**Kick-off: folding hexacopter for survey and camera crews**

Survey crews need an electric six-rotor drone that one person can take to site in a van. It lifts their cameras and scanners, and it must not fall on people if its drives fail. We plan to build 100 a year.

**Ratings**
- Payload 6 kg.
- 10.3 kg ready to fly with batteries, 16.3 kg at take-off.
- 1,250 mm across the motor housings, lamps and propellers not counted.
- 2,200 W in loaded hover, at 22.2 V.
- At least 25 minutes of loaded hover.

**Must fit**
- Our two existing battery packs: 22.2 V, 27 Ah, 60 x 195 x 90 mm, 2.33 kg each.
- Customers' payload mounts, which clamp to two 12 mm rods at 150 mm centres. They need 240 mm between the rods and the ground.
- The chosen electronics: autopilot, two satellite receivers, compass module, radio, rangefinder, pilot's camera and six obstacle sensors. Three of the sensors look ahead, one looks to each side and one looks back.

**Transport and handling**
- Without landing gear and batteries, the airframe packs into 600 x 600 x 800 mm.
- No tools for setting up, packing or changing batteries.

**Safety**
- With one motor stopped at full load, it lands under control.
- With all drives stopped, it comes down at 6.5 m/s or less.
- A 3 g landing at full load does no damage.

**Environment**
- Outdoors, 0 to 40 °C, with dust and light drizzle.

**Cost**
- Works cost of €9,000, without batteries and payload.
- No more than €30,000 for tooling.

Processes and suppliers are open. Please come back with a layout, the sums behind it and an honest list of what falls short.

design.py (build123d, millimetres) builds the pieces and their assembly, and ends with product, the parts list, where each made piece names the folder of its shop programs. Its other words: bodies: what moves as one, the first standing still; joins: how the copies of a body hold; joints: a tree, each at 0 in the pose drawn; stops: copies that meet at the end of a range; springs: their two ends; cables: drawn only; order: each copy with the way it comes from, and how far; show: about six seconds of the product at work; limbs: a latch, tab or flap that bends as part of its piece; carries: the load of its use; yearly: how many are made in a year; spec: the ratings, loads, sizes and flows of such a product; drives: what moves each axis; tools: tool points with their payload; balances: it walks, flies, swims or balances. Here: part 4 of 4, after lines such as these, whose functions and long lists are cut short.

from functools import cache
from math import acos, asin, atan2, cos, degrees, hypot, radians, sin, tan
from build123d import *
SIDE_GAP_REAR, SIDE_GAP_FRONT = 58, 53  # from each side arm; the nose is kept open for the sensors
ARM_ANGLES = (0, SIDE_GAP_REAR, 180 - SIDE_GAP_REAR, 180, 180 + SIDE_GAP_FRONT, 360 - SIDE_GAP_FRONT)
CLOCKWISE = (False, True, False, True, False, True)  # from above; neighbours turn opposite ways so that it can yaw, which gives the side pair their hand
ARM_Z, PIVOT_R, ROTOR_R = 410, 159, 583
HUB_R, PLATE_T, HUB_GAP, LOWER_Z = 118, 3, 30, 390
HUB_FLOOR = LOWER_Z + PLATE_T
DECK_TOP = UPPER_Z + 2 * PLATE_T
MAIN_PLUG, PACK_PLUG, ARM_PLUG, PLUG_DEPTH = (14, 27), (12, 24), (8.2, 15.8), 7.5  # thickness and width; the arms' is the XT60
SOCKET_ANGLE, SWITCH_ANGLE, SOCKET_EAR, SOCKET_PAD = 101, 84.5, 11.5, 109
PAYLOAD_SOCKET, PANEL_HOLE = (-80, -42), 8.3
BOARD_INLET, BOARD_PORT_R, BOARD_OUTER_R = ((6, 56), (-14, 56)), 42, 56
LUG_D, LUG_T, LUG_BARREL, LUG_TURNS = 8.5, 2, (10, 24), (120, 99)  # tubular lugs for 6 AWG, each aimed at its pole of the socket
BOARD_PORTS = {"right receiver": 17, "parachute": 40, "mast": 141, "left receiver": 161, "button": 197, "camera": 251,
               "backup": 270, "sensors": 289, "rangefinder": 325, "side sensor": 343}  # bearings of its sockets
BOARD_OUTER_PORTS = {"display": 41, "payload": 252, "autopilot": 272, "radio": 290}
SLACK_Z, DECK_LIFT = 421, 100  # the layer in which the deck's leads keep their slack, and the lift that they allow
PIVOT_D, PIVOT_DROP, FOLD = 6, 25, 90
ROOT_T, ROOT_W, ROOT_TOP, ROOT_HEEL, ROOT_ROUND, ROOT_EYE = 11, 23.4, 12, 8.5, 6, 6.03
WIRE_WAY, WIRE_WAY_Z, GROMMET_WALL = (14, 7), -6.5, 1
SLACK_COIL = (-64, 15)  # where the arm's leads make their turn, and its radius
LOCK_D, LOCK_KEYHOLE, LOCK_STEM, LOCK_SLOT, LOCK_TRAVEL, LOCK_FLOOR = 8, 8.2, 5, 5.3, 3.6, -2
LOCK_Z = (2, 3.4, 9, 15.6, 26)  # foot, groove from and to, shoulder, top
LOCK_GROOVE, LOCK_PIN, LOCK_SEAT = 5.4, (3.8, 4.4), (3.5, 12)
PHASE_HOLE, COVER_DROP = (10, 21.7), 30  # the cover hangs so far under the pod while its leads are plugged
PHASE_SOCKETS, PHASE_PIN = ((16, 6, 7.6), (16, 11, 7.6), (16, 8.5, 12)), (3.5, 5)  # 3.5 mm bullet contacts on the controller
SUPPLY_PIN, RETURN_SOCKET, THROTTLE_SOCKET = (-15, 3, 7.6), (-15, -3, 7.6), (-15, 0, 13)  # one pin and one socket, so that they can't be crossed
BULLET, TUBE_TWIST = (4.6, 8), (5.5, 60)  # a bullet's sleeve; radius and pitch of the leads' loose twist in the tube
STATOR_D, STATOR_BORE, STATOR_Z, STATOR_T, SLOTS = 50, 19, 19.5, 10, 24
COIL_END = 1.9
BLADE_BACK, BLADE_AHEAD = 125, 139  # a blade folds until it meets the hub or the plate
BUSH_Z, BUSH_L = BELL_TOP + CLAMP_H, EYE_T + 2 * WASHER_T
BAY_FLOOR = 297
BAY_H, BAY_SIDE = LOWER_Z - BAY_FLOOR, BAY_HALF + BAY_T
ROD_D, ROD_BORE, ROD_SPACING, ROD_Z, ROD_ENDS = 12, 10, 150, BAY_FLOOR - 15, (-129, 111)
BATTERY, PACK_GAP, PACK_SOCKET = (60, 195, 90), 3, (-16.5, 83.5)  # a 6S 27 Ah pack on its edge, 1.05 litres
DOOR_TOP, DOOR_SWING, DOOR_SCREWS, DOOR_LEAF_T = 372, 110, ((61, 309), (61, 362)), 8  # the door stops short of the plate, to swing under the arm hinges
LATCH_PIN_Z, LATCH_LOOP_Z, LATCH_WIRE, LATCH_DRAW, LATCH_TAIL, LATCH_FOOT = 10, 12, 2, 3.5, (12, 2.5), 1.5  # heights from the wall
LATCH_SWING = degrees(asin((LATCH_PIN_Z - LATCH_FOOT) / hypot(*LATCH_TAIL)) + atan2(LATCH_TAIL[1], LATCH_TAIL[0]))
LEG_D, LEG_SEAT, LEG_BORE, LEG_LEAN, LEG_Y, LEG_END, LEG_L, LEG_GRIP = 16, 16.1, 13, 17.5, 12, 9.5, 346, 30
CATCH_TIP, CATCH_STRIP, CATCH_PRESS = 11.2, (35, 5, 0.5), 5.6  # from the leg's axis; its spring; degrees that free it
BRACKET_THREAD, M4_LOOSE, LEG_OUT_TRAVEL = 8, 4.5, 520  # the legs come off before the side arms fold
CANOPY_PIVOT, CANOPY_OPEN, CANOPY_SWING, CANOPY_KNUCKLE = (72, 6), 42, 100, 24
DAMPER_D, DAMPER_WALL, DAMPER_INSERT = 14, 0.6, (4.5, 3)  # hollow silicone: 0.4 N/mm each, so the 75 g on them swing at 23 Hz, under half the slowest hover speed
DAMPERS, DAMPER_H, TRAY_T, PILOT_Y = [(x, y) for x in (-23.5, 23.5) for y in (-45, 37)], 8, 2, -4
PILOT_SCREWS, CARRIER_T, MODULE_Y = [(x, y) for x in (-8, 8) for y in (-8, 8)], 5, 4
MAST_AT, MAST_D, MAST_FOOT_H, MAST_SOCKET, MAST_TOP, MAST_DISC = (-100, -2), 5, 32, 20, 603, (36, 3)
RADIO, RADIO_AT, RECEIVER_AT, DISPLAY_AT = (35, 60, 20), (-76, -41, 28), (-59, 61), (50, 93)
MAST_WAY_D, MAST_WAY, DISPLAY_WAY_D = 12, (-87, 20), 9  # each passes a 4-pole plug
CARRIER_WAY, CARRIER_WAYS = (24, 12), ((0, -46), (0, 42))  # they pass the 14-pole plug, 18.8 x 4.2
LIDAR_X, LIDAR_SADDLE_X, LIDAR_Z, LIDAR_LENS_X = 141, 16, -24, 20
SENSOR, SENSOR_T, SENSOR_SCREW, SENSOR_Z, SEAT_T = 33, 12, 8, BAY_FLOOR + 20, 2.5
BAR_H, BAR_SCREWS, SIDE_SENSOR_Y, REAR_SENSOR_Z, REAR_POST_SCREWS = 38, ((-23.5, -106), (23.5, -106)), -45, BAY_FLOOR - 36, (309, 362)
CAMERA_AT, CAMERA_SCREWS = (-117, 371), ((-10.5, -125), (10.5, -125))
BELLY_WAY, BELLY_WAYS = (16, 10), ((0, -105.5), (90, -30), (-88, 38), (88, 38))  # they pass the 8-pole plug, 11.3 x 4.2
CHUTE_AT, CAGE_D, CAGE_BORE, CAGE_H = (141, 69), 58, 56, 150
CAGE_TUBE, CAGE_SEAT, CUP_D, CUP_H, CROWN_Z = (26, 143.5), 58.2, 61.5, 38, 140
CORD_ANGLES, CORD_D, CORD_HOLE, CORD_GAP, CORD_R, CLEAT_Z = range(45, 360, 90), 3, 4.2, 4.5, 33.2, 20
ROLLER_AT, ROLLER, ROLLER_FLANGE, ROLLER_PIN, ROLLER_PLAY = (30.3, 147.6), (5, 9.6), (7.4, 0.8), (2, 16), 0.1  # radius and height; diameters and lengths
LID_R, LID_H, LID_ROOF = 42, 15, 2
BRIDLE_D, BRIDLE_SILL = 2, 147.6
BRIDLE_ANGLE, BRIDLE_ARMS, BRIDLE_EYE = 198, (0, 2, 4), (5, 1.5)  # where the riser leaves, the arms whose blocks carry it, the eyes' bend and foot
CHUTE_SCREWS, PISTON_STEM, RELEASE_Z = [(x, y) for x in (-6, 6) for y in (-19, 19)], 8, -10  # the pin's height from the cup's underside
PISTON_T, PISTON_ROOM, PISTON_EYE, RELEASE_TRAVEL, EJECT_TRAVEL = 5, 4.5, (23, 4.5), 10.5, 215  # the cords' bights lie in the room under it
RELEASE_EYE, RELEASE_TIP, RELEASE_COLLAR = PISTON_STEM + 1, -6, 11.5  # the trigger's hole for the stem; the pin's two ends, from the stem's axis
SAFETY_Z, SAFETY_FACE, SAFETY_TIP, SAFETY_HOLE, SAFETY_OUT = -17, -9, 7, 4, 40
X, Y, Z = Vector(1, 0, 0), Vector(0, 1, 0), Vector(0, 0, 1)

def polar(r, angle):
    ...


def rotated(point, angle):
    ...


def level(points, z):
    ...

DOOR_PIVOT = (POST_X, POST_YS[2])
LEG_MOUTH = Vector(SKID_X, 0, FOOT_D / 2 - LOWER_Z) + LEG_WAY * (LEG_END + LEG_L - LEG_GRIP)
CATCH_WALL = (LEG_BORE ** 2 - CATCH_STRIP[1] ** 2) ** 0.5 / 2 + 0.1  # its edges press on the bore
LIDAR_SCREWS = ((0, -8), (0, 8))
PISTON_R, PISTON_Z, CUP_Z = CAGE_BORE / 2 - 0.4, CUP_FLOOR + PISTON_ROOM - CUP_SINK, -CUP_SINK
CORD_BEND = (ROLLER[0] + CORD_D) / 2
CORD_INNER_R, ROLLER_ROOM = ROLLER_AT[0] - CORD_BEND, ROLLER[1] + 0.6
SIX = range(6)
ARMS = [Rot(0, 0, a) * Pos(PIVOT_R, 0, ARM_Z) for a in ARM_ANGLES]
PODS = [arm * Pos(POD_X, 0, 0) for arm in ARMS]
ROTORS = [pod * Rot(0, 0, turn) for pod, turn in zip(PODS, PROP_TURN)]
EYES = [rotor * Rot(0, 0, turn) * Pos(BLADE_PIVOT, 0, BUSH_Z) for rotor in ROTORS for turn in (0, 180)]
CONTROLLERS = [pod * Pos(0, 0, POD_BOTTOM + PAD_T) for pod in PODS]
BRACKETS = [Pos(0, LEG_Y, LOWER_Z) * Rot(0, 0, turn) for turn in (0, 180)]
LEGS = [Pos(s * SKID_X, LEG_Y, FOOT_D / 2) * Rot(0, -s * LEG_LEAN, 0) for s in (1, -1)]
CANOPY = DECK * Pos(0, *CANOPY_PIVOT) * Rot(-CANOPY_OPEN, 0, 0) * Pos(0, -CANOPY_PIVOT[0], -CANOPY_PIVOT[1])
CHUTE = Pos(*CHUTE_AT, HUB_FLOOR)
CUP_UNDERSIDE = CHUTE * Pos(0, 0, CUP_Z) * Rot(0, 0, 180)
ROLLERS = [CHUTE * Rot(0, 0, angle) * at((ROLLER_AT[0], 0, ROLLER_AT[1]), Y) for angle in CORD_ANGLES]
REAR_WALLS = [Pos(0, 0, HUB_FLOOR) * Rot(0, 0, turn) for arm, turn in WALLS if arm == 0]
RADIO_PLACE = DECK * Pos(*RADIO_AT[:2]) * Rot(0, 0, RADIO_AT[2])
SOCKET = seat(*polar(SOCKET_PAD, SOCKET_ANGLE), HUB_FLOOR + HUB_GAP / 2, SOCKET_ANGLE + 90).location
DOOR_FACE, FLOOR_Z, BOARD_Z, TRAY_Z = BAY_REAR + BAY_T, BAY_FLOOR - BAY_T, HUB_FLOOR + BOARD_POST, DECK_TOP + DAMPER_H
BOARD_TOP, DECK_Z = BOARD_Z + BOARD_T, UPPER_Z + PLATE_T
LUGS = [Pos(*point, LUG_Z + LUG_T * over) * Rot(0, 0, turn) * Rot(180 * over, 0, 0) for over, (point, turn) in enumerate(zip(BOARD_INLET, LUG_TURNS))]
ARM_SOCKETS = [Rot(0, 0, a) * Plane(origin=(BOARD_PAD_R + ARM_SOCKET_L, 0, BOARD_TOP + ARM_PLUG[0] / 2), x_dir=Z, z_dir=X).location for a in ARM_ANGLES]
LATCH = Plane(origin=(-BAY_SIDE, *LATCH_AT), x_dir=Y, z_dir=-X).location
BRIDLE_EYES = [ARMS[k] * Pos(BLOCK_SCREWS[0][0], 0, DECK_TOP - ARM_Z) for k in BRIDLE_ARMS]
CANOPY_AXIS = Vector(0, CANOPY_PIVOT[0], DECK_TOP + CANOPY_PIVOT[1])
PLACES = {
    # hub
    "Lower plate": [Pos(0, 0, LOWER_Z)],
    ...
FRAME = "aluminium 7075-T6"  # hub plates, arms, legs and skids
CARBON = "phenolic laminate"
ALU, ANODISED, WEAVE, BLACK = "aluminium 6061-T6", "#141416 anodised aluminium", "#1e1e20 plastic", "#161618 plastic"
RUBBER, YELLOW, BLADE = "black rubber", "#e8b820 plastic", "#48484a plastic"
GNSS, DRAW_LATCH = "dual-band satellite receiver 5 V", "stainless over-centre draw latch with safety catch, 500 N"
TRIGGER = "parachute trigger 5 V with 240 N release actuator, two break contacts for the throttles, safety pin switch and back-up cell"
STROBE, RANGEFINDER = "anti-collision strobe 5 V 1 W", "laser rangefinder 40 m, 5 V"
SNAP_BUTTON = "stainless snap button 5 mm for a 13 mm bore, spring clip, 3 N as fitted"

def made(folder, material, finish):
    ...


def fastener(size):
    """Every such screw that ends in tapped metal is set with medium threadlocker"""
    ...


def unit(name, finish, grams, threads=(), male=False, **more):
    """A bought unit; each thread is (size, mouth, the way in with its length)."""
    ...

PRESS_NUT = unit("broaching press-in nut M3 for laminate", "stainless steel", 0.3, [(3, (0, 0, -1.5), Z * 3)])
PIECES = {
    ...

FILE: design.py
    "Side pad": made("side_pad", "foam", RUBBER),
    "Leg bracket": made("leg_bracket", ALU, ANODISED),
    "Bracket screw": fastener("ISO4762 M3x10"),
    "Leg pinch screw": unit("clamping lever M4 x 20, greased stainless stud", BLACK, 7, [(4, (0, 0, 0), Z * -20)], male=True),
    "Leg key screw": fastener("ISO7380 M3x5"),
    "Leg tube": made("leg_tube", FRAME, ANODISED),
    "Leg catch": unit(SNAP_BUTTON, "stainless steel", 1.4, flexible=True),
    "Leg button": unit(SNAP_BUTTON, "stainless steel", 0.6),
    "Skid tee": made("skid_tee", ALU, ANODISED),
    "Tee screw": fastener("ISO7380 M3x20"),
    "Tee key screw": fastener("ISO7380 M3x5"),
    "Skid tube": made("skid_tube", FRAME, ANODISED),
    "Skid foot": made("skid_foot", "rubber EPDM", RUBBER),
    "Canopy": made("canopy", "PA12", BLACK),
    "Canopy magnet": {"bought": "MAGNET 6x3"},
    "Canopy hinge": made("canopy_hinge", "PA12", BLACK),
    "Canopy bolt": fastener("ISO4762 M3x40"),
    "Canopy nut": fastener("ISO10511 M3"),
    "Canopy wave washer": unit("wave spring washer 3.2 x 7, 60 N at 0.5", "stainless steel", 0.1),
    "Canopy hinge screw": fastener("ISO7380 M3x12"),
    "Strike screw": {"bought": "ISO7380 M3x6", "finish": "zinc steel"},  # carbon steel, for the magnets to pull on
    "Fitting screw": fastener("ISO7380 M3x8"),
    "Port screw": fastener("ISO4762 M3x8"),
    "Deck nut": PRESS_NUT,
    "Port cover": made("port_cover", CARBON, WEAVE),
    "Tie-down": made("tie_down", "stainless steel 304", "stainless steel"),
    "Damper": unit("hollow silicone damping ball 14 x 8, 50 Shore A, 0.4 N/mm, M3 at both ends", RUBBER, 1,
                   [(3, (0, 0, 0), Z * DAMPER_INSERT[1]), (3, (0, 0, DAMPER_H), Z * -DAMPER_INSERT[1])]),
    "Damper screw": fastener("ISO7380 M3x6"),
    "Autopilot tray": made("autopilot_tray", CARBON, WEAVE),
    "Tray screw": fastener("ISO4762 M3x5"),
    "Autopilot carrier": unit("autopilot carrier with its sockets 5 V", BLACK, 35),
    "Autopilot": unit("autopilot module with three inertial sensors 5 V", "#f09018 plastic", 25, [(2.5, (x, y, 0), Z * 6) for x, y in PILOT_SCREWS]),
    "Autopilot screw": fastener("ISO7380 M2.5x12"),
    "Mast foot": made("mast_foot", ALU, ANODISED),
    "Mast screw": fastener("ISO7380 M3x8"),
    "Mast tube": made("mast_tube", ALU, ANODISED),
    "Mast platform": made("mast_platform", ALU, ANODISED),
    "Mast module": unit("compass and remote identification module 5 V", BLACK, 24),
    "Radio": unit("telemetry and video radio 12 V 6 W", BLACK, 68),
    "Strobe": unit(STROBE, BLACK, 6),
    "Strobe lens": unit(STROBE, "white plastic", 0.5),
    "Control receiver": unit("radio control receiver 5 V", "#b01c3c plastic", 6),
    "Display bezel": made("display_bezel", "PA12", BLACK),
    "Display": unit("status display 5 V", "dark grey plastic", 2),
    "Receiver tray": made("receiver_tray", "PA12", BLACK),
    "Receiver cap": made("receiver_cap", "PA12", BLACK),
    "Receiver cap screw": fastener("TAPPING 2.9x13"),
    "Satellite receiver": unit(GNSS, BLACK, 18),
    "Satellite antenna": unit(GNSS, "#4a4044 plastic", 48),
    "Receiver screw": fastener("TAPPING 2.2x6.5"),
    "Rangefinder saddle": made("rangefinder_saddle", "PA12", BLACK),
    "Rangefinder cap": made("rangefinder_cap", "PA12", BLACK),
    "Rangefinder cap screw": fastener("TAPPING 2.9x13"),
    "Rangefinder": unit(RANGEFINDER, BLACK, 34, [(3, (x, y, 0), Z * -6) for x, y in LIDAR_SCREWS]),
    "Rangefinder barrel": unit(RANGEFINDER, "white plastic", 2),
    "Rangefinder screw": fastener("ISO7380 M3x8"),
    "Sensor bar": made("sensor_bar", "PA12", BLACK),
    "Bar screw": fastener("TAPPING 2.9x9.5"),
    "Sensor post": made("sensor_post", "PA12", BLACK),
    "Sensor post screw": fastener("TAPPING 2.9x9.5"),
    "Obstacle sensor": unit("infrared obstacle sensor 5 V", "#2a2a2c plastic", 12, [(2.5, (s * SENSOR_SCREW, 0, 0), Z * 5) for s in (1, -1)]),
    "Sensor screw": fastener("ISO7380 M2.5x6"),
    "Camera bracket": made("camera_bracket", "PA12", BLACK),
    "Camera bracket screw": fastener("TAPPING 2.9x9.5"),
    "Camera": unit("pilot camera 19 mm, 12 V", BLACK, 9, [(2, (s * 9.5, 0, 0), X * -4 * s) for s in (1, -1)]),
    "Camera screw": fastener("ISO4762 M2x6"),
    "Parachute base": made("parachute_base", "PA12", BLACK),
    "Parachute cage": made("parachute_cage", ALU, ANODISED),
    "Parachute crown": made("parachute_crown", "PA12", BLACK),
    "Cord roller": made("cord_roller", "acetal (POM)", BLACK),
    "Roller pin": {"bought": "ISO2338 2x16", "finish": "stainless steel"},
    "Canister screw": fastener("TAPPING 2.9x9.5"),
    "Ejector piston": made("ejector_piston", "PA12", BLACK),
    "Parachute": unit("annular parachute 4 m2, drag coefficient 2.1, press-packed in its deployment bag, with three bridle legs", "white plastic", 200, material="fabric"),
    "Parachute lid": made("parachute_lid", "PA12", "white plastic"),
    "Parachute trigger": unit(TRIGGER, BLACK, 60),
    "Trigger pin": unit(TRIGGER, "stainless steel", 1),
    "Safety pin": unit("safety pin 3 x 16 with spring ball, ring and red flag", "stainless steel", 4),
    "Trigger screw": fastener("TAPPING 2.9x9.5"),
    "Bridle eye": unit("forged stainless pad eye for two M3 screws at 25, 3 kN", "blackened steel", 2.5),
}


# ---------------------------------------------------------------- bodies and joints
def copies(*names):
    return [f"{name}-{n + 1}" for name in names for n in range(len(PLACES[name]))]


def share(k, parts, *names):
    """Of each piece's copies, those on the kth of several like assemblies."""
    return [copy for name in names for n, copy in enumerate(copies(name)) if n * parts // len(PLACES[name]) == k]


def one(k, name):
    return f"{name}-{k + 1}"


def spot(frame, point):
    return (frame * Pos(*point)).position


def heading(frame, way):
    return spot(frame, way) - frame.position


def blade(n):
    hand = CLOCKWISE[n // 2]
    return one(2 * CLOCKWISE[:n // 2].count(hand) + n % 2, "Blade CW" if hand else "Blade CCW")


RECEIVER = ("Receiver tray", "Receiver cap", "Receiver cap screw", "Satellite receiver", "Satellite antenna", "Receiver screw")
CARRIED = {0: share(0, 2, "Drip ring", *RECEIVER), 3: share(1, 2, "Drip ring", *RECEIVER),
           5: copies("Rangefinder saddle", "Rangefinder cap", "Rangefinder cap screw", "Rangefinder", "Rangefinder barrel", "Rangefinder screw")}
BODIES = {
    "frame": copies("Lower plate"),
    **{f"arm {k + 1}": CARRIED.get(k, []) + share(
        k, 6, "Arm sleeve", "Hinge grommet", "Lock spring", "Lock pin", "Sleeve pinch screw", "Sleeve key screw", "Arm tube", "Motor pod", "Pod pinch screw",
        "Pod key screw", "Pod grommet", "Pod bush", "Light lens", "Pod cover", "Cover screw", "Thermal pad", "Speed controller", "Controller screw", "Motor base", "Motor screw",
        "Phase plug", "Supply socket", "Return plug", "Stator", "Stator winding", "Bearing outer ring") for k in SIX},
    **{f"button {k + 1}": [one(k, "Lock button")] for k in SIX},
    **{f"propeller {k + 1}": share(
        k, 6, "Motor bell", "Motor shaft", "Shaft clip", "Flux ring", "Magnet ring", "Bearing inner ring", "Preload washer", "Blade hub", "Hub screw",
        "Blade bush", "Blade washer", "Blade wave washer", "Blade plate", "Blade screw") for k in SIX},
    **{f"blade {n + 1}": [blade(n)] for n in range(12)},
    **{f"leg {k + 1}": share(k, 2, "Leg tube", "Leg catch", "Skid tee", "Tee screw", "Tee key screw", "Skid tube", "Skid foot") for k in (0, 1)},
    **{f"leg button {k + 1}": [one(k, "Leg button")] for k in (0, 1)},
    **{f"battery {k + 1}": share(k, 2, "Battery", "Pack plug") for k in (0, 1)},
    "canopy": copies("Canopy", "Canopy magnet"),
    "door": copies("Bay door", "Door hinge", "Door screw", "Door pad", "Latch keeper", "Keeper screw", "Door nut", "Sensor post", "Sensor post screw")
    + share(5, 6, "Obstacle sensor", "Sensor screw"),
    "latch": copies("Latch lever"),
    "release pin": copies("Trigger pin"),
    "safety pin": copies("Safety pin"),
    "ejector": copies("Ejector piston", "Parachute", "Parachute lid"),
    **{f"roller {k + 1}": [one(k, "Cord roller")] for k in range(len(ROLLERS))},
}
UNLATCHED = {"unlatch.slide": LATCH_DRAW, "unlatch.turn": LATCH_SWING}
LID_FINGERS = [{"name": f"lid finger {k + 1}", "of": "Parachute lid-1", "box": [[-6.3, min(ys), -6.1], [6.3, max(ys), LID_H - LID_ROOF - 0.1]],
                "at": spot(CHUTE, (0, s * (CAGE_BORE / 2 - 1), CAGE_H + LID_H - LID_ROOF)), "axis": X * -s, "range": [0, 3]}
               for k, s in enumerate((1, -1)) for ys in [(s * (CAGE_BORE / 2 - 3), s * (CAGE_BORE / 2 + 0.7))]]

JOINTS = [
    *[{"name": f"fold {k + 1}", "type": "hinge", "on": "frame", "moves": f"arm {k + 1}", "at": spot(ARMS[k], (0, 0, -PIVOT_DROP)),
       "axis": heading(ARMS[k], Y), "range": [0, FOLD], "lifted": True, "holds_by": [one(k, "Lock button"), one(k, "Hinge block")],
       "after": {f"lock {k + 1}": LOCK_TRAVEL, **({f"leg catch {k // 3 + 1}": CATCH_PRESS, f"leg release {k // 3 + 1}": LEG_OUT_TRAVEL} if k % 3 == 0 else {})}} for k in SIX],
    *[{"name": f"lock {k + 1}", "type": "slide", "on": f"arm {k + 1}", "moves": f"button {k + 1}", "at": spot(ARMS[k], (0, 0, LOCK_Z[2])),
       "axis": -Z, "range": [0, LOCK_TRAVEL]} for k in SIX],
    *[{"name": f"rotor {k + 1}", "type": "hinge", "on": f"arm {k + 1}", "moves": f"propeller {k + 1}", "at": spot(PODS[k], (0, 0, STATOR_Z)),
       "axis": -Z if CLOCKWISE[k] else Z} for k in SIX],
    *[{"name": f"blade fold {n + 1}", "type": "hinge", "on": f"propeller {n // 2 + 1}", "moves": f"blade {n + 1}", "at": spot(EYES[n], (0, 0, BUSH_L / 2)),
       "axis": Z, "range": [-BLADE_AHEAD, BLADE_BACK] if CLOCKWISE[n // 2] else [-BLADE_BACK, BLADE_AHEAD],
       "holds_by": [one(n, "Blade wave washer"), blade(n)]} for n in range(12)],
    # A leg is free after the 30 mm of its socket; the rest of the range only carries it out of the side arm's way
    *[{"name": f"leg release {k + 1}", "type": "slide", "on": "frame", "moves": f"leg {k + 1}", "at": spot(BRACKETS[k], LEG_MOUTH), "axis": heading(LEGS[k], -Z),
       "range": [0, LEG_OUT_TRAVEL], "comes_out": True, "lifted": True, "after": {f"leg catch {k + 1}": CATCH_PRESS},
       "holds_by": [one(k, "Leg bracket"), one(k, "Leg tube")]} for k in (0, 1)],
    *[{"name": f"leg catch {k + 1}", "type": "hinge", "on": f"leg {k + 1}", "moves": f"leg button {k + 1}", "at": spot(place, (0, 1, -CATCH_STRIP[0])),
       "axis": heading(place, X), "range": [0, CATCH_PRESS], "flexes": one(k, "Leg catch")} for k, place in enumerate(PLACES["Leg catch"])],
    {"name": "canopy swing", "type": "hinge", "on": "frame", "moves": "canopy", "at": CANOPY_AXIS, "axis": -X,
     "range": [-CANOPY_OPEN, CANOPY_SWING - CANOPY_OPEN], "holds_by": ["Canopy wave washer-1", "Canopy-1"]},
    {"name": "unlatch", "type": "turn-slide", "on": "frame", "moves": "latch", "at": spot(LATCH, (0, 0, LATCH_PIN_Z)), "axis": Y, "about": Z,
     "range": {"slide": [0, LATCH_DRAW], "turn": [0, LATCH_SWING]}, "after": {"unlatch.slide": LATCH_DRAW}, "holds_by": ["Latch lever-1", "Latch base-1"]},
    {"name": "door swing", "type": "hinge", "on": "frame", "moves": "door", "at": (*DOOR_PIVOT, BAY_FLOOR + BAY_H / 2), "axis": -Z, "range": [0, DOOR_SWING],
     "after": UNLATCHED, "holds_by": ["Latch lever-1", "Latch keeper-1"]},
    *[{"name": f"battery out {k + 1}", "type": "slide", "on": "frame", "moves": f"battery {k + 1}", "at": spot(PLACES["Battery"][k], (0, 100, 30)), "axis": Y,
       "range": [0, BATTERY[1] + 10], "comes_out": True, "after": {**UNLATCHED, "door swing": DOOR_SWING}} for k in (0, 1)],
    # The trigger draws its pin, and the cords throw piston, parachute and lid
    {"name": "release", "type": "slide", "on": "frame", "moves": "release pin", "at": spot(CUP_UNDERSIDE, (RELEASE_COLLAR, 0, RELEASE_Z)), "axis": -X, "range": [0, RELEASE_TRAVEL]},
    {"name": "safety pin out", "type": "slide", "on": "frame", "moves": "safety pin", "at": spot(CUP_UNDERSIDE, (SAFETY_FACE, 0, SAFETY_Z)), "axis": X,
     "range": [0, SAFETY_OUT], "comes_out": True, "holds_by": ["Safety pin-1", "Parachute trigger-1"]},
    {"name": "eject", "type": "slide", "on": "frame", "moves": "ejector", "at": spot(CHUTE, (0, 0, PISTON_Z)), "axis": Z, "range": [0, EJECT_TRAVEL],
     "comes_out": True, "after": {"release": RELEASE_TRAVEL, "safety pin out": SAFETY_OUT, **{limb["name"]: limb["range"][1] for limb in LID_FINGERS}}, "holds_by": ["Trigger pin-1", "Ejector piston-1"]},
    *[{"name": f"cord run {k + 1}", "type": "hinge", "on": "frame", "moves": f"roller {k + 1}", "at": place.position, "axis": heading(place, Z)} for k, place in enumerate(ROLLERS)],
]
STOPS = [
    *[{"joint": f"fold {k + 1}", "at": end, "between": [one(k, "Arm sleeve"), one(k, "Hinge block")]} for k in SIX for end in (0, FOLD)],
    *[{"joint": f"lock {k + 1}", "at": end, "between": [one(k, "Lock button"), one(k, "Lock pin")]} for k in SIX for end in (0, LOCK_TRAVEL)],
    *[{"joint": f"leg release {k + 1}", "at": 0, "between": [one(k, "Leg tube"), one(k, "Leg bracket")]} for k in (0, 1)],
    *[{"joint": f"battery out {k + 1}", "at": 0, "between": [one(k, "Battery"), "Bay front-1"]} for k in (0, 1)],
    {"joint": "canopy swing", "at": -CANOPY_OPEN, "between": ["Canopy-1", "Deck-1"]},
    {"joint": "canopy swing", "at": CANOPY_SWING - CANOPY_OPEN, "between": ["Canopy-1", "Canopy hinge-1"]},
    *[{"joint": f"unlatch.{part}", "at": at_end, "between": ["Latch lever-1", "Latch base-1"]}
      for part, end in (("slide", LATCH_DRAW), ("turn", LATCH_SWING)) for at_end in (0, end)],
    *[{"joint": "release", "at": end, "between": ["Trigger pin-1", "Parachute trigger-1"]} for end in (0, RELEASE_TRAVEL)],
    {"joint": "eject", "at": 0, "between": ["Parachute lid-1", "Parachute crown-1"]},
    {"joint": "safety pin out", "at": 0, "between": ["Safety pin-1", "Parachute trigger-1"]},
    {"joint": "door swing", "at": 0, "between": ["Bay door-1", "Bay side-2"]},
    {"joint": "door swing", "at": DOOR_SWING, "between": ["Door hinge-1", "Bay side-1"]},
]

def joined(piece, to, how):
    """Each copy of the one piece to the copy of the other that it belongs to."""
    many, few = copies(piece), copies(to)
    return [[copy, few[n * len(few) // len(many)], how] for n, copy in enumerate(many)]


# "glue" on the foam pads, the mast module, radio, strobe, control receiver and display is double-sided tape, and peels off
# "press" on a plug is the grip of its contacts, and a hand pulls it
JOINS = [join for pair in (
    ("Arm tube", "Arm sleeve", "clamp"), ("Arm tube", "Motor pod", "clamp"), ("Lock pin", "Arm sleeve", "press"),
    ("Light lens", "Motor pod", "glue"), ("Stator", "Motor base", "glue"), ("Bearing outer ring", "Motor base", "press"),
    ("Motor shaft", "Motor bell", "press"), ("Flux ring", "Motor bell", "press"), ("Block dowel", "Hinge block", "press"),
    ("Magnet ring", "Flux ring", "glue"), ("Shaft clip", "Motor shaft", "snap"), ("Leg tube", "Skid tee", "clamp"), ("Skid tube", "Skid tee", "glue"),
    ("Skid foot", "Skid tube", "press"), ("Rod liner", "Rod hanger", "press"), ("Rod liner", "Payload rod", "press"), ("Rod plug", "Payload rod", "press"),
    ("Belly grommet", "Lower plate", "press"), ("Deck grommet", "Deck", "press"), ("Deck nut", "Deck", "press"), ("Door nut", "Bay door", "press"),
    ("Door pad", "Bay door", "glue"), ("Battery pad", "Lower plate", "glue"), ("Side pad", "Bay side", "glue"), ("Pack guide", "Bay floor", "glue"),
    ("Hinge grommet", "Arm sleeve", "press"), ("Pod grommet", "Motor pod", "press"), ("Pod bush", "Arm tube", "press"), ("Arm fuse", "Power board", "solder"),
    ("Arm socket", "Power board", "solder"), ("Arm plug", "Arm socket", "press"), ("Phase plug", "Speed controller", "press"), ("Pack plug", "Battery", "press"),
    ("Arming button", "Tail wall", "glue"), ("Payload socket", "Lower plate", "glue"), ("Power plug", "Power socket", "press"), ("Canopy magnet", "Canopy", "glue"),
    ("Mast tube", "Mast foot", "glue"), ("Mast platform", "Mast tube", "glue"),
    ("Mast module", "Mast platform", "glue"), ("Radio", "Deck", "glue"), ("Strobe", "Radio", "glue"), ("Control receiver", "Deck", "glue"),
    ("Display bezel", "Deck", "glue"), ("Display", "Deck", "glue"),
    ("Parachute cage", "Parachute base", "glue"), ("Parachute crown", "Parachute cage", "glue"), ("Parachute", "Ejector piston", "rests"),
    ("Parachute lid", "Parachute", "rests"), ("Roller pin", "Parachute crown", "glue"), ("Leg catch", "Leg tube", "clamp"), ("Carrier grommet", "Deck", "press"),
    ("Main terminal", "Power board", "press"), ("Supply socket", "Speed controller", "press"), ("Return plug", "Speed controller", "press")) for join in joined(*pair)]
JOINS += [[one(k, name), one(3 * k, "Arm tube"), how] for k in (0, 1) for name, how in (("Receiver tray", "clamp"), ("Drip ring", "press"))]
JOINS += [["Rangefinder saddle-1", "Arm tube-6", "clamp"]]


# ---------------------------------------------------------------- cables
# Rails: 22.2 V from two fused 27 Ah packs in parallel, 100 A in loaded hover, 245 A at full throttle and 282 A at the drives' peak: 8 AWG from
# each pack to the anti-spark plug, 6 AWG with crimped lugs to the terminals on the power board. From the board: two separate 5 V rails of 3 A,
# and 12 V for camera, radio and payload. Every socket but the autopilot's two has a fuse of its own, of 50 A for an arm.
# Each motor: three plugged phase leads from the 60 A controller in its pod; that has two plugged 14 AWG leads to an XT60 and a plugged throttle lead.
# Rail A and bus 1: right receiver, rangefinder, front and left obstacle sensors, display. Rail B and bus 2: left receiver, mast module, right and
# rear obstacle sensors. The payload has a serial line and no bus. Sockets whose pins differ have different numbers of poles.
# Autopilot: a supply and bus lead from each rail, and a throttle lead to the board. Control receiver: a lead to the carrier.
# Camera: 12 V and video to the board. Radio with its strobe: 12 V and that video from the board, telemetry to the carrier.
# Stop: the throttles pass only while both loops of the button are closed, so a loose plug or a broken lead leaves them off; once the autopilot
# flies, it takes the button out. The parachute trigger opens two loops of its own as it fires. The autopilot reads all four, and arms only
# when each pair agrees. The safety pin opens only the second of the trigger's loops, which tells it from a fired trigger. The plug isolates all.
# Parachute trigger: 5 V from rail B, FIRE from the autopilot between two ground cores, and its two loops.
BLACK_LEAD, RED_LEAD = "black rubber", "#d02818 plastic"


def run(body, frame, *points):
    return [(body, spot(frame, point)) for point in points]


def fixed(*points):
    return run("frame", Pos(), *points)


def cable(d, finish, stops):
    """Through the stops, each passed on the bisector of its two spans."""
    spans = [(b - a).normalized() for (_, a), (_, b) in zip(stops, stops[1:])]
    ways = [(a + b).normalized() for a, b in zip([spans[0], *spans], [*spans, spans[-1]])]
    return {"d": d, "finish": finish, "through": [[body, point, way] for (body, point), way in zip(stops, ways)]}


def laid(d, finish, corners):
    """Straight from corner to corner, and round each on a radius of three diameters."""
    ways = [(b - a).normalized() for (_, a), (_, b) in zip(corners, corners[1:])]
    bends = [[body, corner + way * side * 3 * d * tan(radians(a.get_angle(b)) / 2), way]
             for (body, corner), a, b in zip(corners[1:], ways, ways[1:]) for side, way in ((-1, a), (1, b))]
    return {"d": d, "finish": finish, "through": [[*corners[0], ways[0]], *bends, [*corners[-1], ways[-1]]]}


def spliced(first, second):
    return {**first, "through": first["through"] + second["through"]}


def port(name, top, across=0):
    x, y = rotated((BOARD_PORT_R, across), BOARD_PORTS[name]) if name in BOARD_PORTS else rotated((BOARD_OUTER_R, across), BOARD_OUTER_PORTS[name])
    return fixed((x, y, BOARD_TOP), (x, y, top))


def belly_lead(d, name, way, side, outside, by=()):
    """From its socket, under the deck's leads, and straight down through a grommet in the lower plate."""
    x, y, z = BELLY_WAYS[way][0] + 2.5 * side, BELLY_WAYS[way][1], SLACK_Z - 8
    return spliced(laid(d, BLACK_LEAD, port(name, z) + fixed(*level([*by, (x, y)], z), (x, y, HUB_FLOOR + 3))),
                   cable(d, BLACK_LEAD, fixed((x, y, HUB_FLOOR), (x, y, LOWER_Z - 3)) + outside))


def slack_coil(offset, rise):
    """One turn behind the hinge block. The leads share a springy braid, so the turn gives 29 mm to the fold and draws them back."""
    (x, r), start = SLACK_COIL, BOARD_TOP + ARM_PLUG[0] / 2 - ARM_Z
    return [(x + u, r + v, start + rise + 8 * n / 8) for n in range(9) for u, v in [polar(r - offset, 45 * n - 90)]]


def twist(start):
    """Five loose turns in the tube; pulled straight they give the 45 mm that the pod's cover needs."""
    r, pitch = TUBE_TWIST
    return [(60 + pitch * n / 6, *polar(r, start + 60 * n)) for n in range(31)]


def arm_leads(k):
    """The supply and throttle leads are threaded from the hub, their small plugs first."""
    arm, top, way, tail = f"arm {k + 1}", BOARD_TOP - ARM_Z, WIRE_WAY_Z + 0.7, X * -BULLET[1]
    for s, finish, contact in ((1, RED_LEAD, SUPPLY_PIN), (-1, BLACK_LEAD, RETURN_SOCKET)):
        y = s * 1.8
        yield cable(3.5, finish, run("frame", ARM_SOCKETS[k], (0, -s * ARM_PLUG[1] / 4, ARM_PLUG[0])) + run("frame", ARMS[k], *slack_coil(y, 0), (-42, y, 0), (-18, y, way))
                    + run(arm, ARMS[k], (-ROOT_T / 2, y, way), (9, y, way), (30, s * 2.5, -4), *twist(90 - s * 120))
                    + run(arm, CONTROLLERS[k], Vector(contact) + tail * 2.5, Vector(contact) + tail))
    yield cable(1.6, "white plastic", run("frame", ARMS[k], (BOARD_PORT_R - PIVOT_R, 0, top), (BOARD_PORT_R - PIVOT_R + 1, 0, -1), (-108, 0, 4), (-82, 0, 2),
                                          *slack_coil(0, 2.2), (-42, 3, 2), (-18, 4.6, way))
                + run(arm, ARMS[k], (-ROOT_T / 2, 4.6, way), (9, 4.6, way), (30, 5, 1), *twist(90))
                + run(arm, CONTROLLERS[k], Vector(THROTTLE_SOCKET) + tail * 2.5, THROTTLE_SOCKET))
    for (x, y), z, turn, contact in zip([polar(2, angle) for angle in (30, 150, 270)], (-3.4, -0.4, 2.6), (-3.8, -7, -5), PHASE_SOCKETS):  # a U along the pod's wall
        yield laid(3, BLACK_LEAD, run(arm, PODS[k], (PHASE_HOLE[1] + x, y, STATOR_Z - COIL_END), (PHASE_HOLE[1] + x, y, z), (10, -12.3, z), (turn, -12.3, z))
                   + run(arm, CONTROLLERS[k], (turn, *contact[1:]), Vector(contact) + tail))


def battery_leads():
    """The packs' leads pass over the door."""
    for s, finish in ((1, RED_LEAD), (-1, BLACK_LEAD)):
        pole, lug = s * MAIN_PLUG[1] / 4, LUGS[s < 0]
        for k, side in enumerate((1, -1)):
            pack, across = PLACES["Pack plug"][k], s * side * PACK_PLUG[1] / 4
            start, end = spot(pack, (0, across, 55)), spot(SOCKET, (-3 * side, pole, 50))
            bight = (start + end) / 2 + Y * (end - start).length / 2
            yield cable(6.3, BLACK_LEAD, run("frame", pack, (0, across, PACK_PLUG[0]), (0, across, 30)) + fixed(start, bight, end)
                        + run("frame", SOCKET, (-2.5 * side, pole, 10 + MAIN_PLUG[0])))
        yield laid(8, finish, run("frame", SOCKET, (0, pole, -2), (0, pole, -8.5)) + run("frame", lug, (LUG_BARREL[1] + 6, 0, LUG_D / 2), (LUG_BARREL[1], 0, LUG_D / 2)))


def receiver_lead(k, s, name):
    return belly_lead(2.5, name, 2 + (s > 0), s, fixed((s * 98, 36, 381), (s * 112, 31, 385), (s * 140, 26, 387), (s * PIVOT_R, 26, 391))
                      + run(f"arm {k + 1}", Pos(), (s * 180, 18, 404), (s * 200, 14, 413), (s * 211, 17, 422), (s * 222, 20, 424)), [(s * 72, 36)])


def mast_lead(d, finish, start, turns):
    coils = [(MAST_AT[0] + x, MAST_AT[1] + y, 585 - 10.5 * n) for n in range(12) for x, y in [polar(MAST_D / 2 + d / 2 + 1.5, start + turns * 30 * n)]]
    side = 2 if turns > 1 else -2
    outside = cable(d, finish, fixed((MAST_AT[0] + 18, MAST_AT[1] + side, MAST_TOP + 5), (MAST_AT[0] + 21, MAST_AT[1] + side, MAST_TOP), (MAST_AT[0] + 14, MAST_AT[1] + side, 592),
                                     *coils, (-92, 6 + side, 452), (MAST_WAY[0], MAST_WAY[1] + side, 440), (MAST_WAY[0], MAST_WAY[1] + side, 434)))
    bight = [(MAST_WAY[0], MAST_WAY[1] + side), (-56 - side, 20 + side), (-66 - side, 52 + side / 2), (-40 + side / 2, 68 + side)]
    inside = laid(d, finish, fixed((MAST_WAY[0], MAST_WAY[1] + side, DECK_TOP + 1), *level(bight, SLACK_Z)) + port("mast", SLACK_Z, side * -0.75)[::-1])
    return spliced(outside, inside)


def carrier_lead(d, name, bight, x, *end):
    """Its bight lies under the deck, crosses over itself and comes up through the front way."""
    (right, back, left), low, y = bight, SLACK_Z - 4.5, CARRIER_WAYS[0][1]
    return laid(d, BLACK_LEAD, port(name, low) + fixed((right, -30, low), (right, back, low + 1), (left, back, SLACK_Z), (left, -26 + x, SLACK_Z), (x, y, SLACK_Z))
                + (list(end) or fixed((x, y, CARRIER_Z), (x, PILOT_Y - 28, CARRIER_Z))))


def over(r, z, bend, across):
    """From the inside of the parachute's crown to its outside."""
    return [(r + u, across, z + v) for u, v in [polar(bend, a) for a in range(180, -1, -45)]]


def ejector_cord(angle):
    """From its cleat over the roller, round under the piston, and back the same way."""
    place, (r, eye), strands = CHUTE * Rot(0, 0, angle), PISTON_EYE, []
    for s in (1, -1):
        y = s * CORD_GAP / 2
        strands.append(run("ejector", place, (r, s * (eye - 1.5), PISTON_Z - CORD_D / 2), (r, s * eye, PISTON_Z + 1), (r, s * eye, PISTON_Z + PISTON_T), (CORD_INNER_R, y, PISTON_Z + 19),
                           (CORD_INNER_R, y, PISTON_Z + 24))
                       + run("frame", place, (CORD_INNER_R, y, CROWN_Z), *over(*ROLLER_AT, CORD_BEND, y), (ROLLER_AT[0] + CORD_BEND, y, CROWN_Z), (CORD_R, y, CUP_H), (CORD_R, y, CLEAT_Z)))
    return cable(CORD_D, BLACK_LEAD, strands[0][::-1] + strands[1])


def bridle_leg(k, across):
    """Spliced to its eye, and taped along the deck's rim. All three are of one length, with the spare in the pack"""
    first, z, r, sill = 25, DECK_TOP + 3.7, HUB_R - 4 + (k == 0) * BRIDLE_D, (CUP_D - CAGE_BORE) / 4
    turn = (ARM_ANGLES[k] - first + 180) % 360 - 180
    steps = round(abs(turn) / 10)
    return cable(BRIDLE_D, BLACK_LEAD, run("frame", CHUTE * Rot(0, 0, BRIDLE_ANGLE), *over(CAGE_BORE / 2 + sill, BRIDLE_SILL - sill, sill + BRIDLE_D / 2 + 0.1, across),
                                           (CORD_R - 1, across, CROWN_Z), (CORD_R - 1, across, CROWN_Z - 8), (CORD_R, across, 66), (CORD_R, across, 54))
                 + fixed(*[(*polar(r, first + turn * n / steps), z) for n in range(1, steps)])
                 + run("frame", BRIDLE_EYES[BRIDLE_ARMS.index(k)], (0, 0, 3.7)))


CARRIER_Z, SENSOR_FOOT = TRAY_Z + TRAY_T + 3, SENSOR_Z - SENSOR / 2
CABLES = [
    *[lead for k in SIX for lead in arm_leads(k)],
    *battery_leads(),
    receiver_lead(0, 1, "right receiver"),
    receiver_lead(3, -1, "left receiver"),
    mast_lead(2.2, RED_LEAD, -20, 0.3),
    mast_lead(1.6, BLACK_LEAD, 60, 3.2),
    belly_lead(2.5, "rangefinder", 1, 1, fixed((100, -42, 376), (122, -75, 378))
               + run("arm 6", ARMS[5], (20, 36, -8), (50, 16, -6), (85, 12, -10), (100, 4, -26), (LIDAR_X - 32, 0, -31)), [(78, -38)]),
    belly_lead(2.5, "side sensor", 1, -1, fixed((84, -36, 372), (BAY_SIDE + 5, SIDE_SENSOR_Y, SENSOR_Z + SENSOR / 2))),
    belly_lead(2.5, "sensors", 0, 1, fixed((10, -104, 375), (38, -103, SENSOR_Z + 30), (44, -103.5, SENSOR_Z + 15), (46, -108, SENSOR_Z + 9))),
    *[cable(d, BLACK_LEAD, run("frame", Pos(0, 0, SENSOR_FOOT), *points)) for d, points in (
        (2.5, ((42, -116, 0), (38, -116, -7.5), (24, -116, -11.5), (11, -114, -7.5), (8, -112.5, 0))),
        (4, ((0, -113.2, 0), (-2, -114, -11.5), (-14, -114, -24.5), (-28, -114, -20.5), (-38, -116, -9.5), (-40, -117, 0))),
        (2.5, ((-52, -112, 0), (-56, -111, -10.5), (-72, -106, -5.5), (-82, -92, 10.5), (-79, -74, 17.5), (-BAY_SIDE - 5, SIDE_SENSOR_Y - SENSOR / 2, SENSOR / 2))))],
    # The rear sensor's lead runs behind the middle post and round the outside of the door's hinge, so that opening slackens it
    cable(2.5, BLACK_LEAD, run("frame", Pos(0, 0, SENSOR_Z), (BAY_SIDE + 5, SIDE_SENSOR_Y + SENSOR / 2, 0), (BAY_SIDE + 1.8, -14, -2), (BAY_SIDE + 1.8, 2, -4),
                               (BAY_SIDE + 2, 30, -9), (80, 58, -12), (92, 84, -12))
          + run("door", Pos(0, 0, SENSOR_Z), (84, DOOR_FACE + 7, -12), (62, DOOR_FACE + 14, -13), (40, DOOR_FACE + 8, -24), (31, DOOR_FACE + 7, -46),
                (SENSOR / 2, DOOR_FACE + 7, REAR_SENSOR_Z - SENSOR_Z))),
    belly_lead(2, "camera", 0, -1, fixed((-1, -103, 377), (0, CAMERA_AT[0] + 8, CAMERA_AT[1]))),
    belly_lead(2.5, "parachute", 3, -1, fixed((88, 48, 374), (95, 64, 354)) + run("frame", CUP_UNDERSIDE, (34, 0, RELEASE_Z), (25, 0, RELEASE_Z)), [(56, 32), (72, 42)]),
    laid(3, BLACK_LEAD, port("payload", SLACK_Z) + fixed((*PAYLOAD_SOCKET, SLACK_Z), (*PAYLOAD_SOCKET, LOWER_Z + 11))),
    laid(2, BLACK_LEAD, port("button", 415) + fixed((-29, 2, 415), (-10, 36, 415), (18, 46, 415), (17, 76, 410),
                                                    *level([polar(HUB_R - back, SWITCH_ANGLE) for back in (24, 13.5)], HUB_FLOOR + HUB_GAP / 2))),
    # Every lead of the deck has a bight, so that the deck is held clear of the hub while they are plugged in
    laid(2, BLACK_LEAD, port("display", SLACK_Z) + fixed(*level([(76, 14), (76, 40), (38, 62), DISPLAY_AT], SLACK_Z), (*DISPLAY_AT, DECK_TOP))),
    carrier_lead(3, "backup", (17, -3, -15), 5),
    carrier_lead(3, "autopilot", (21, 1, -19), 0),
    carrier_lead(2.2, "radio", (25, 5, -23), -5, *fixed((-5, CARRIER_WAYS[0][1], 435), (-20, -22, 433)),
                 *run("frame", RADIO_PLACE, (RADIO[0] / 2 + 12, 8, 4), (RADIO[0] / 2, 8, 5))),
    laid(3, BLACK_LEAD, fixed((0, 0, BOARD_TOP), (0, 0, 412), (34, 0, 412), (34, 22, 418), *level([(-20, 22), (-20, 42), CARRIER_WAYS[1]], SLACK_Z),
                              (*CARRIER_WAYS[1], CARRIER_Z), (0, PILOT_Y + 28, CARRIER_Z))),
    cable(2.2, BLACK_LEAD, run("frame", RADIO_PLACE, (RADIO[0] / 2, 14, 5), (RADIO[0] / 2 + 8, 14, 4)) + fixed((-38, -17, 432), (-28, -16, 438), (-19, -16, CARRIER_Z))),
    cable(1.4, BLACK_LEAD, fixed((RECEIVER_AT[0], RECEIVER_AT[1] - 14.5, 433), (-60, 30, 434), (-57, 0, 436), (-48, -11, 433), (-36, -11, 432), (-27, -9, 439), (-19, -8, CARRIER_Z))),
    cable(1.6, RED_LEAD, run("frame", RADIO_PLACE, (-3, 9, RADIO[2] + 2.5), (-3, 24, RADIO[2] + 4), (-3, 36, RADIO[2]), (-3, 37, 13), (-3, 30, 10))),
    *[ejector_cord(angle) for angle in CORD_ANGLES],
    *[bridle_leg(k, across * (BRIDLE_D + 0.1)) for k, across in zip(BRIDLE_ARMS, (1, -1, 0))],
]


# ---------------------------------------------------------------- order of assembly
def put(what, way=None, travel=30):
    return {"put": what} if way is None else {"put": what, "from": way, "travel": travel}


def each(name, travel=25, only=None):
    """Copies that go in along their own axis, like screws; those that lie parallel in one step."""
    steps = {}
    for copy, place in zip(copies(name), PLACES[name]):
        if only is None or copy in only:
            steps.setdefault(tuple(round(v, 4) + 0 for v in heading(place, Z)), []).append(copy)
    return [put(names, way, travel) for way, names in steps.items()]


def group(name, steps, way, travel):
    return [{"group": name, "steps": steps}, put([f"@{name}"], way, travel)]


def arm_steps(k):
    out, across = heading(ARMS[k], X), heading(ARMS[k], Y)

    def own(*names):
        return share(k, 6, *names)

    def screws(*names):
        return [step for name in names for step in each(name, 20, own(name))]

    lower, upper = ([one(2 * k + n, "Bearing outer ring"), one(2 * k + n, "Bearing inner ring")] for n in (0, 1))
    bell = [put(own("Motor bell")), put(own("Motor shaft"), Z), put(own("Flux ring"), -Z), put(own("Magnet ring"), -Z)]
    motor = [put(own("Motor base")), put(lower, -Z, 10), put(upper, Z, 10), put(own("Stator", "Stator winding"), Z, 15), put(own("Preload washer"), Z, 10),
             *group(f"bell {k + 1}", bell, Z, 30), put(own("Shaft clip"), heading(ROTORS[k], -X), 25)]
    cover = [put(own("Pod cover")), put(own("Thermal pad"), Z), put(own("Speed controller"), Z), *screws("Controller screw"),
             put(own("Phase plug", "Supply socket", "Return plug"), -out, 6)]  # it hangs on its leads under the pod while they are plugged
    pod = [put(own("Motor pod")), put(own("Pod grommet"), Z, 10),
           *group(f"motor {k + 1}", motor, Z, 20), *screws("Motor screw"), put(own("Light lens"), out, 15)]
    ring = [put([one(k // 3, "Drip ring")], out, 50)] if k % 3 == 0 else []
    arm = [put(own("Arm tube")), *ring, put(own("Pod bush"), out, 15), *group(f"pod {k + 1}", pod, out, 30), *screws("Pod key screw", "Pod pinch screw"),
           put(own("Arm sleeve"), -out, 50), *screws("Sleeve key screw", "Sleeve pinch screw"), put(own("Hinge grommet"), -out, 15)]
    return [*group(f"arm {k + 1}", arm, out, 30),  # it slides on over its leads
            put(own("Pivot washer"), -Z, 20), *each("Pivot bolt", 45, own("Pivot bolt")), *screws("Pivot nut"),
            put(own("Lock spring"), Z), put(own("Lock button"), Z), put(own("Lock pin"), across, 35),
            *group(f"cover {k + 1}", cover, -Z, COVER_DROP), *screws("Cover screw")]


def sensor_steps(n):
    return each("Obstacle sensor", 25, [one(n, "Obstacle sensor")]) + each("Sensor screw", 8, share(n, 6, "Sensor screw"))


def receiver_steps(k):
    tray = [put(share(k, 2, "Receiver tray")), put(share(k, 2, "Satellite receiver", "Satellite antenna"), Z), put(share(k, 2, "Receiver screw"), Z)]
    return group(f"receiver {k + 1}", tray, Z, 30)


def leg_steps(k):
    feet = share(k, 2, "Skid foot")
    leg = [put(share(k, 2, "Skid tube")), put(share(k, 2, "Skid tee"), Y, 120), put(share(k, 2, "Leg tube"), heading(LEGS[k], Z)),
           *each("Tee key screw", 10, share(k, 2, "Tee key screw")), *each("Tee screw", 25, share(k, 2, "Tee screw")), put(feet[:1], -Y), put(feet[1:], Y),
           {"put": share(k, 2, "Leg catch", "Leg button"), "path": [Y * (CATCH_WALL - CATCH_TIP), heading(LEGS[k], Z) * 50]},
           {**put([one(k, "Leg bracket")], heading(LEGS[k], Z), 40), "aside": {one(k, "Leg button"): Y * (LEG_D / 2 - CATCH_TIP)}},
           *each("Leg key screw", 10, [one(k, "Leg key screw")]), *each("Leg pinch screw", 22, [one(k, "Leg pinch screw")])]
    return group(f"leg {k + 1}", leg, -Z, 30)


def wall_steps(k):
    plate = put([one(k, "Wall plate")], heading(REAR_WALLS[k] * Rot(0, 0, SIDE_GAP_REAR / 2), X), 10)
    return group(f"rear wall {k + 1}", [put([one(k, "Rear side wall")]), plate, *each("Wall plate screw", 10, share(k, 2, "Wall plate screw"))], Z, 40)


def block_steps(k):
    return group(f"block {k + 1}", [put([one(k, "Hinge block")]), put(share(k, 6, "Block dowel"), -Z, 10)], Z, 45)


# Each bell is spun and trimmed with balancing epoxy; the blades are weighed and paired within 0.03 g
# The deck goes on last; it is held over the hub while its leads are plugged in, and their bights lie down under it.
ORDER = [
    put(copies("Lower plate")), put(copies("Belly grommet"), Z, 10), *each("Payload socket"), *[step for k in SIX for step in block_steps(k)],
    put(copies("Hub spacer"), Z), *each("Belly screw"),
    *leg_steps(0), *leg_steps(1), *each("Bracket screw"), put(copies("Bay post"), -Z), *each("Post screw"),
    put(copies("Board post"), Z), *each("Board screw"), *group("board", [put(copies("Power board")), put(copies("Main terminal", "Arm socket", "Arm fuse"), Z, 15)], Z, 30),
    *each("Board nut"), *each("Arm plug", 12), put(copies("Battery pad"), -Z),
    *group("camera", [put(copies("Camera bracket")), put(copies("Camera"), -Z), *each("Camera screw")], -Z, 30), *each("Camera bracket screw"),
    *group("right side", [put(["Bay side-1"]), put(["Side pad-1"], -X), *sensor_steps(3)], -Z, 110),
    *group("left side", [put(["Bay side-2"]), put(["Side pad-2"], X), *sensor_steps(4), put(copies("Latch base", "Latch lever"), -X), *each("Latch screw")], -Z, 110),
    put(copies("Bay front"), -Z, 100),
    *group("floor", [
        put(copies("Bay floor")), put(copies("Rod hanger"), -Z), *each("Hanger screw"), put(copies("Rod liner"), Y, 20), put(copies("Pack guide"), Z),
        *group("sensor bar", [put(copies("Sensor bar")), *sensor_steps(0), *sensor_steps(1), *sensor_steps(2)], Z, 30), *each("Bar screw"),
        put(copies("Battery"), Z),
        *group("door", [put(copies("Bay door")), *each("Door nut", 10), put(copies("Door hinge"), Y), *each("Door screw"),
                        *group("rear sensor", [put(copies("Sensor post")), *sensor_steps(5)], Y, 20), *each("Sensor post screw"),
                        put(copies("Door pad"), -Y)], Y, 50)], -Z, 110),
    {**put(copies("Latch keeper"), X, 25), "aside": {"Latch lever-1": Y * LATCH_DRAW}}, *each("Keeper screw"),
    put(copies("Floor strip"), -Z), *each("Strip screw"), put(copies("Payload rod"), -Y, 260), *each("Rod plug"),
    put(copies("Front side wall", "Nose wall"), Z, 40), *wall_steps(0), *wall_steps(1),
    *group("tail", [put(copies("Tail wall")), put(copies("Power socket"), heading(SOCKET, -Z), 20), *each("Socket screw"), *each("Arming button")], Z, 40),
    put(copies("Cable lug"), Z, 40), put(copies("Lug washer"), Z), *each("Lug screw"),  # the lugs come down with the socket, on its leads
    put(copies("Upper plate"), Z), put(copies("Lobe cap"), Z), put(copies("Bridle eye"), Z), *each("Deck screw"),
    *[step for k in SIX for step in arm_steps(k)],
    *group("canister", [
        put(copies("Parachute base")), put(copies("Parachute cage"), Z),
        *group("crown", [put(copies("Parachute crown")), put(copies("Cord roller"), Z, 10), *each("Roller pin", 18)], Z, 30),
        put(copies("Parachute trigger", "Trigger pin"), -Z), *each("Trigger screw"),
        {**put(copies("Ejector piston"), Z, EJECT_TRAVEL), "aside": {"Trigger pin-1": X * -RELEASE_TRAVEL}},
        put(copies("Safety pin"), X, SAFETY_OUT),
        put(copies("Parachute"), Z, EJECT_TRAVEL)], Z, 70),
    *each("Canister screw", 12),
    *receiver_steps(0), *receiver_steps(1), put(copies("Receiver cap"), -Z), *each("Receiver cap screw"),
    *group("rangefinder", [put(copies("Rangefinder saddle")), put(copies("Rangefinder", "Rangefinder barrel"), -Z), *each("Rangefinder screw")], -Z, 30),
    put(copies("Rangefinder cap"), Z), *each("Rangefinder cap screw"),
    *group("deck", [
        put(copies("Deck")), *each("Deck nut", 10), put(copies("Deck grommet", "Carrier grommet"), Z, 10), put(copies("Port cover", "Tie-down", "Damper"), Z),
        put(copies("Canopy hinge"), Z), *each("Canopy hinge screw"), *each("Strike screw"), *each("Fitting screw"), *each("Port screw"), *each("Damper screw"),
        *group("autopilot", [put(copies("Autopilot tray")), put(copies("Autopilot carrier"), Z), put(copies("Autopilot"), Z), *each("Autopilot screw")], Z, 30),
        *each("Tray screw"), put(copies("Mast foot"), Z), *each("Mast screw"),
        put(copies("Radio", "Control receiver", "Display"), Z), put(copies("Display bezel"), Z), put(copies("Strobe", "Strobe lens"), Z),
        put(copies("Mast tube"), Z), put(copies("Mast platform"), Z), put(copies("Mast module"), Z)], Z, DECK_LIFT),
    *each("Lid screw"), put(copies("Parachute lid"), Z, 15),
    *group("canopy", [put(copies("Canopy")), put(copies("Canopy magnet"), heading(CANOPY, -Z), 10)], Z, 30),
    put(copies("Canopy wave washer"), Y + Z, 20), *each("Canopy bolt", 45), *each("Canopy nut", 10),
    put(copies("Blade hub"), Z), *each("Hub screw"), put(copies("Blade bush"), Z), put(copies("Blade washer"), Z), put(copies("Blade CCW", "Blade CW"), Z),
    put(copies("Blade wave washer"), Z), put(copies("Blade plate"), Z), *each("Blade screw"), *each("Pack plug"), *each("Power plug"),
]

product = {
    "name": "Folding carbon hexacopter",
    "yearly": 100,
    "pieces": PIECES,
    "bodies": BODIES,
    "joins": JOINS,
    "joints": JOINTS,
    "stops": STOPS,
    "limbs": LID_FINGERS,
    "springs": [{"copy": one(k, "Lock spring"), "from": [f"arm {k + 1}", spot(ARMS[k], (0, 0, LOCK_FLOOR))],
                 "to": [f"button {k + 1}", spot(ARMS[k], (0, 0, LOCK_Z[0] + LOCK_SEAT[1]))]} for k in SIX],
    # 300 rpm/V is 0.032 N m an ampere: 34 A rated, 47 A peak. A rotor lifts 28.5 N at 4,000 rpm and 0.69 N m, 54 N at 5,500 rpm and 1.3 N m:
    "drives": [*[{"joint": f"rotor {k + 1}", "by": [one(k, "Stator"), one(k, "Magnet ring")], "rated": 1.1, "peak": 1.5, "speed": 33000, "brake": False} for k in SIX],
               {"joint": "release", "by": ["Parachute trigger-1", "Trigger pin-1"], "rated": 160, "peak": 240, "speed": 30, "brake": False}],
    "tools": [{"on": "Payload rod-1", "at": [0, 0, ROD_Z], "payload_kg": 6}],
    "carries": [{"on": copies("Payload rod"), "newtons": 59}],
    "balances": True,
    "cables": CABLES,
    "order": ORDER,
    "show": [
        {"move": {"canopy swing": -CANOPY_OPEN}, "seconds": 0.8},
        {"move": {f"rotor {k + 1}": 2160 for k in SIX}, "seconds": 3, "steady": True},
        {"move": {**{f"blade fold {n + 1}": (-1) ** n * 85 for n in range(12)}, **{f"lock {k + 1}": LOCK_TRAVEL for k in SIX}}, "seconds": 1},
        {"move": {f"fold {k + 1}": 50 for k in SIX}, "seconds": 1.5},
    ],
    "spec": {"grams": 10316, "volts": 22.2, "watts": 2200},
}
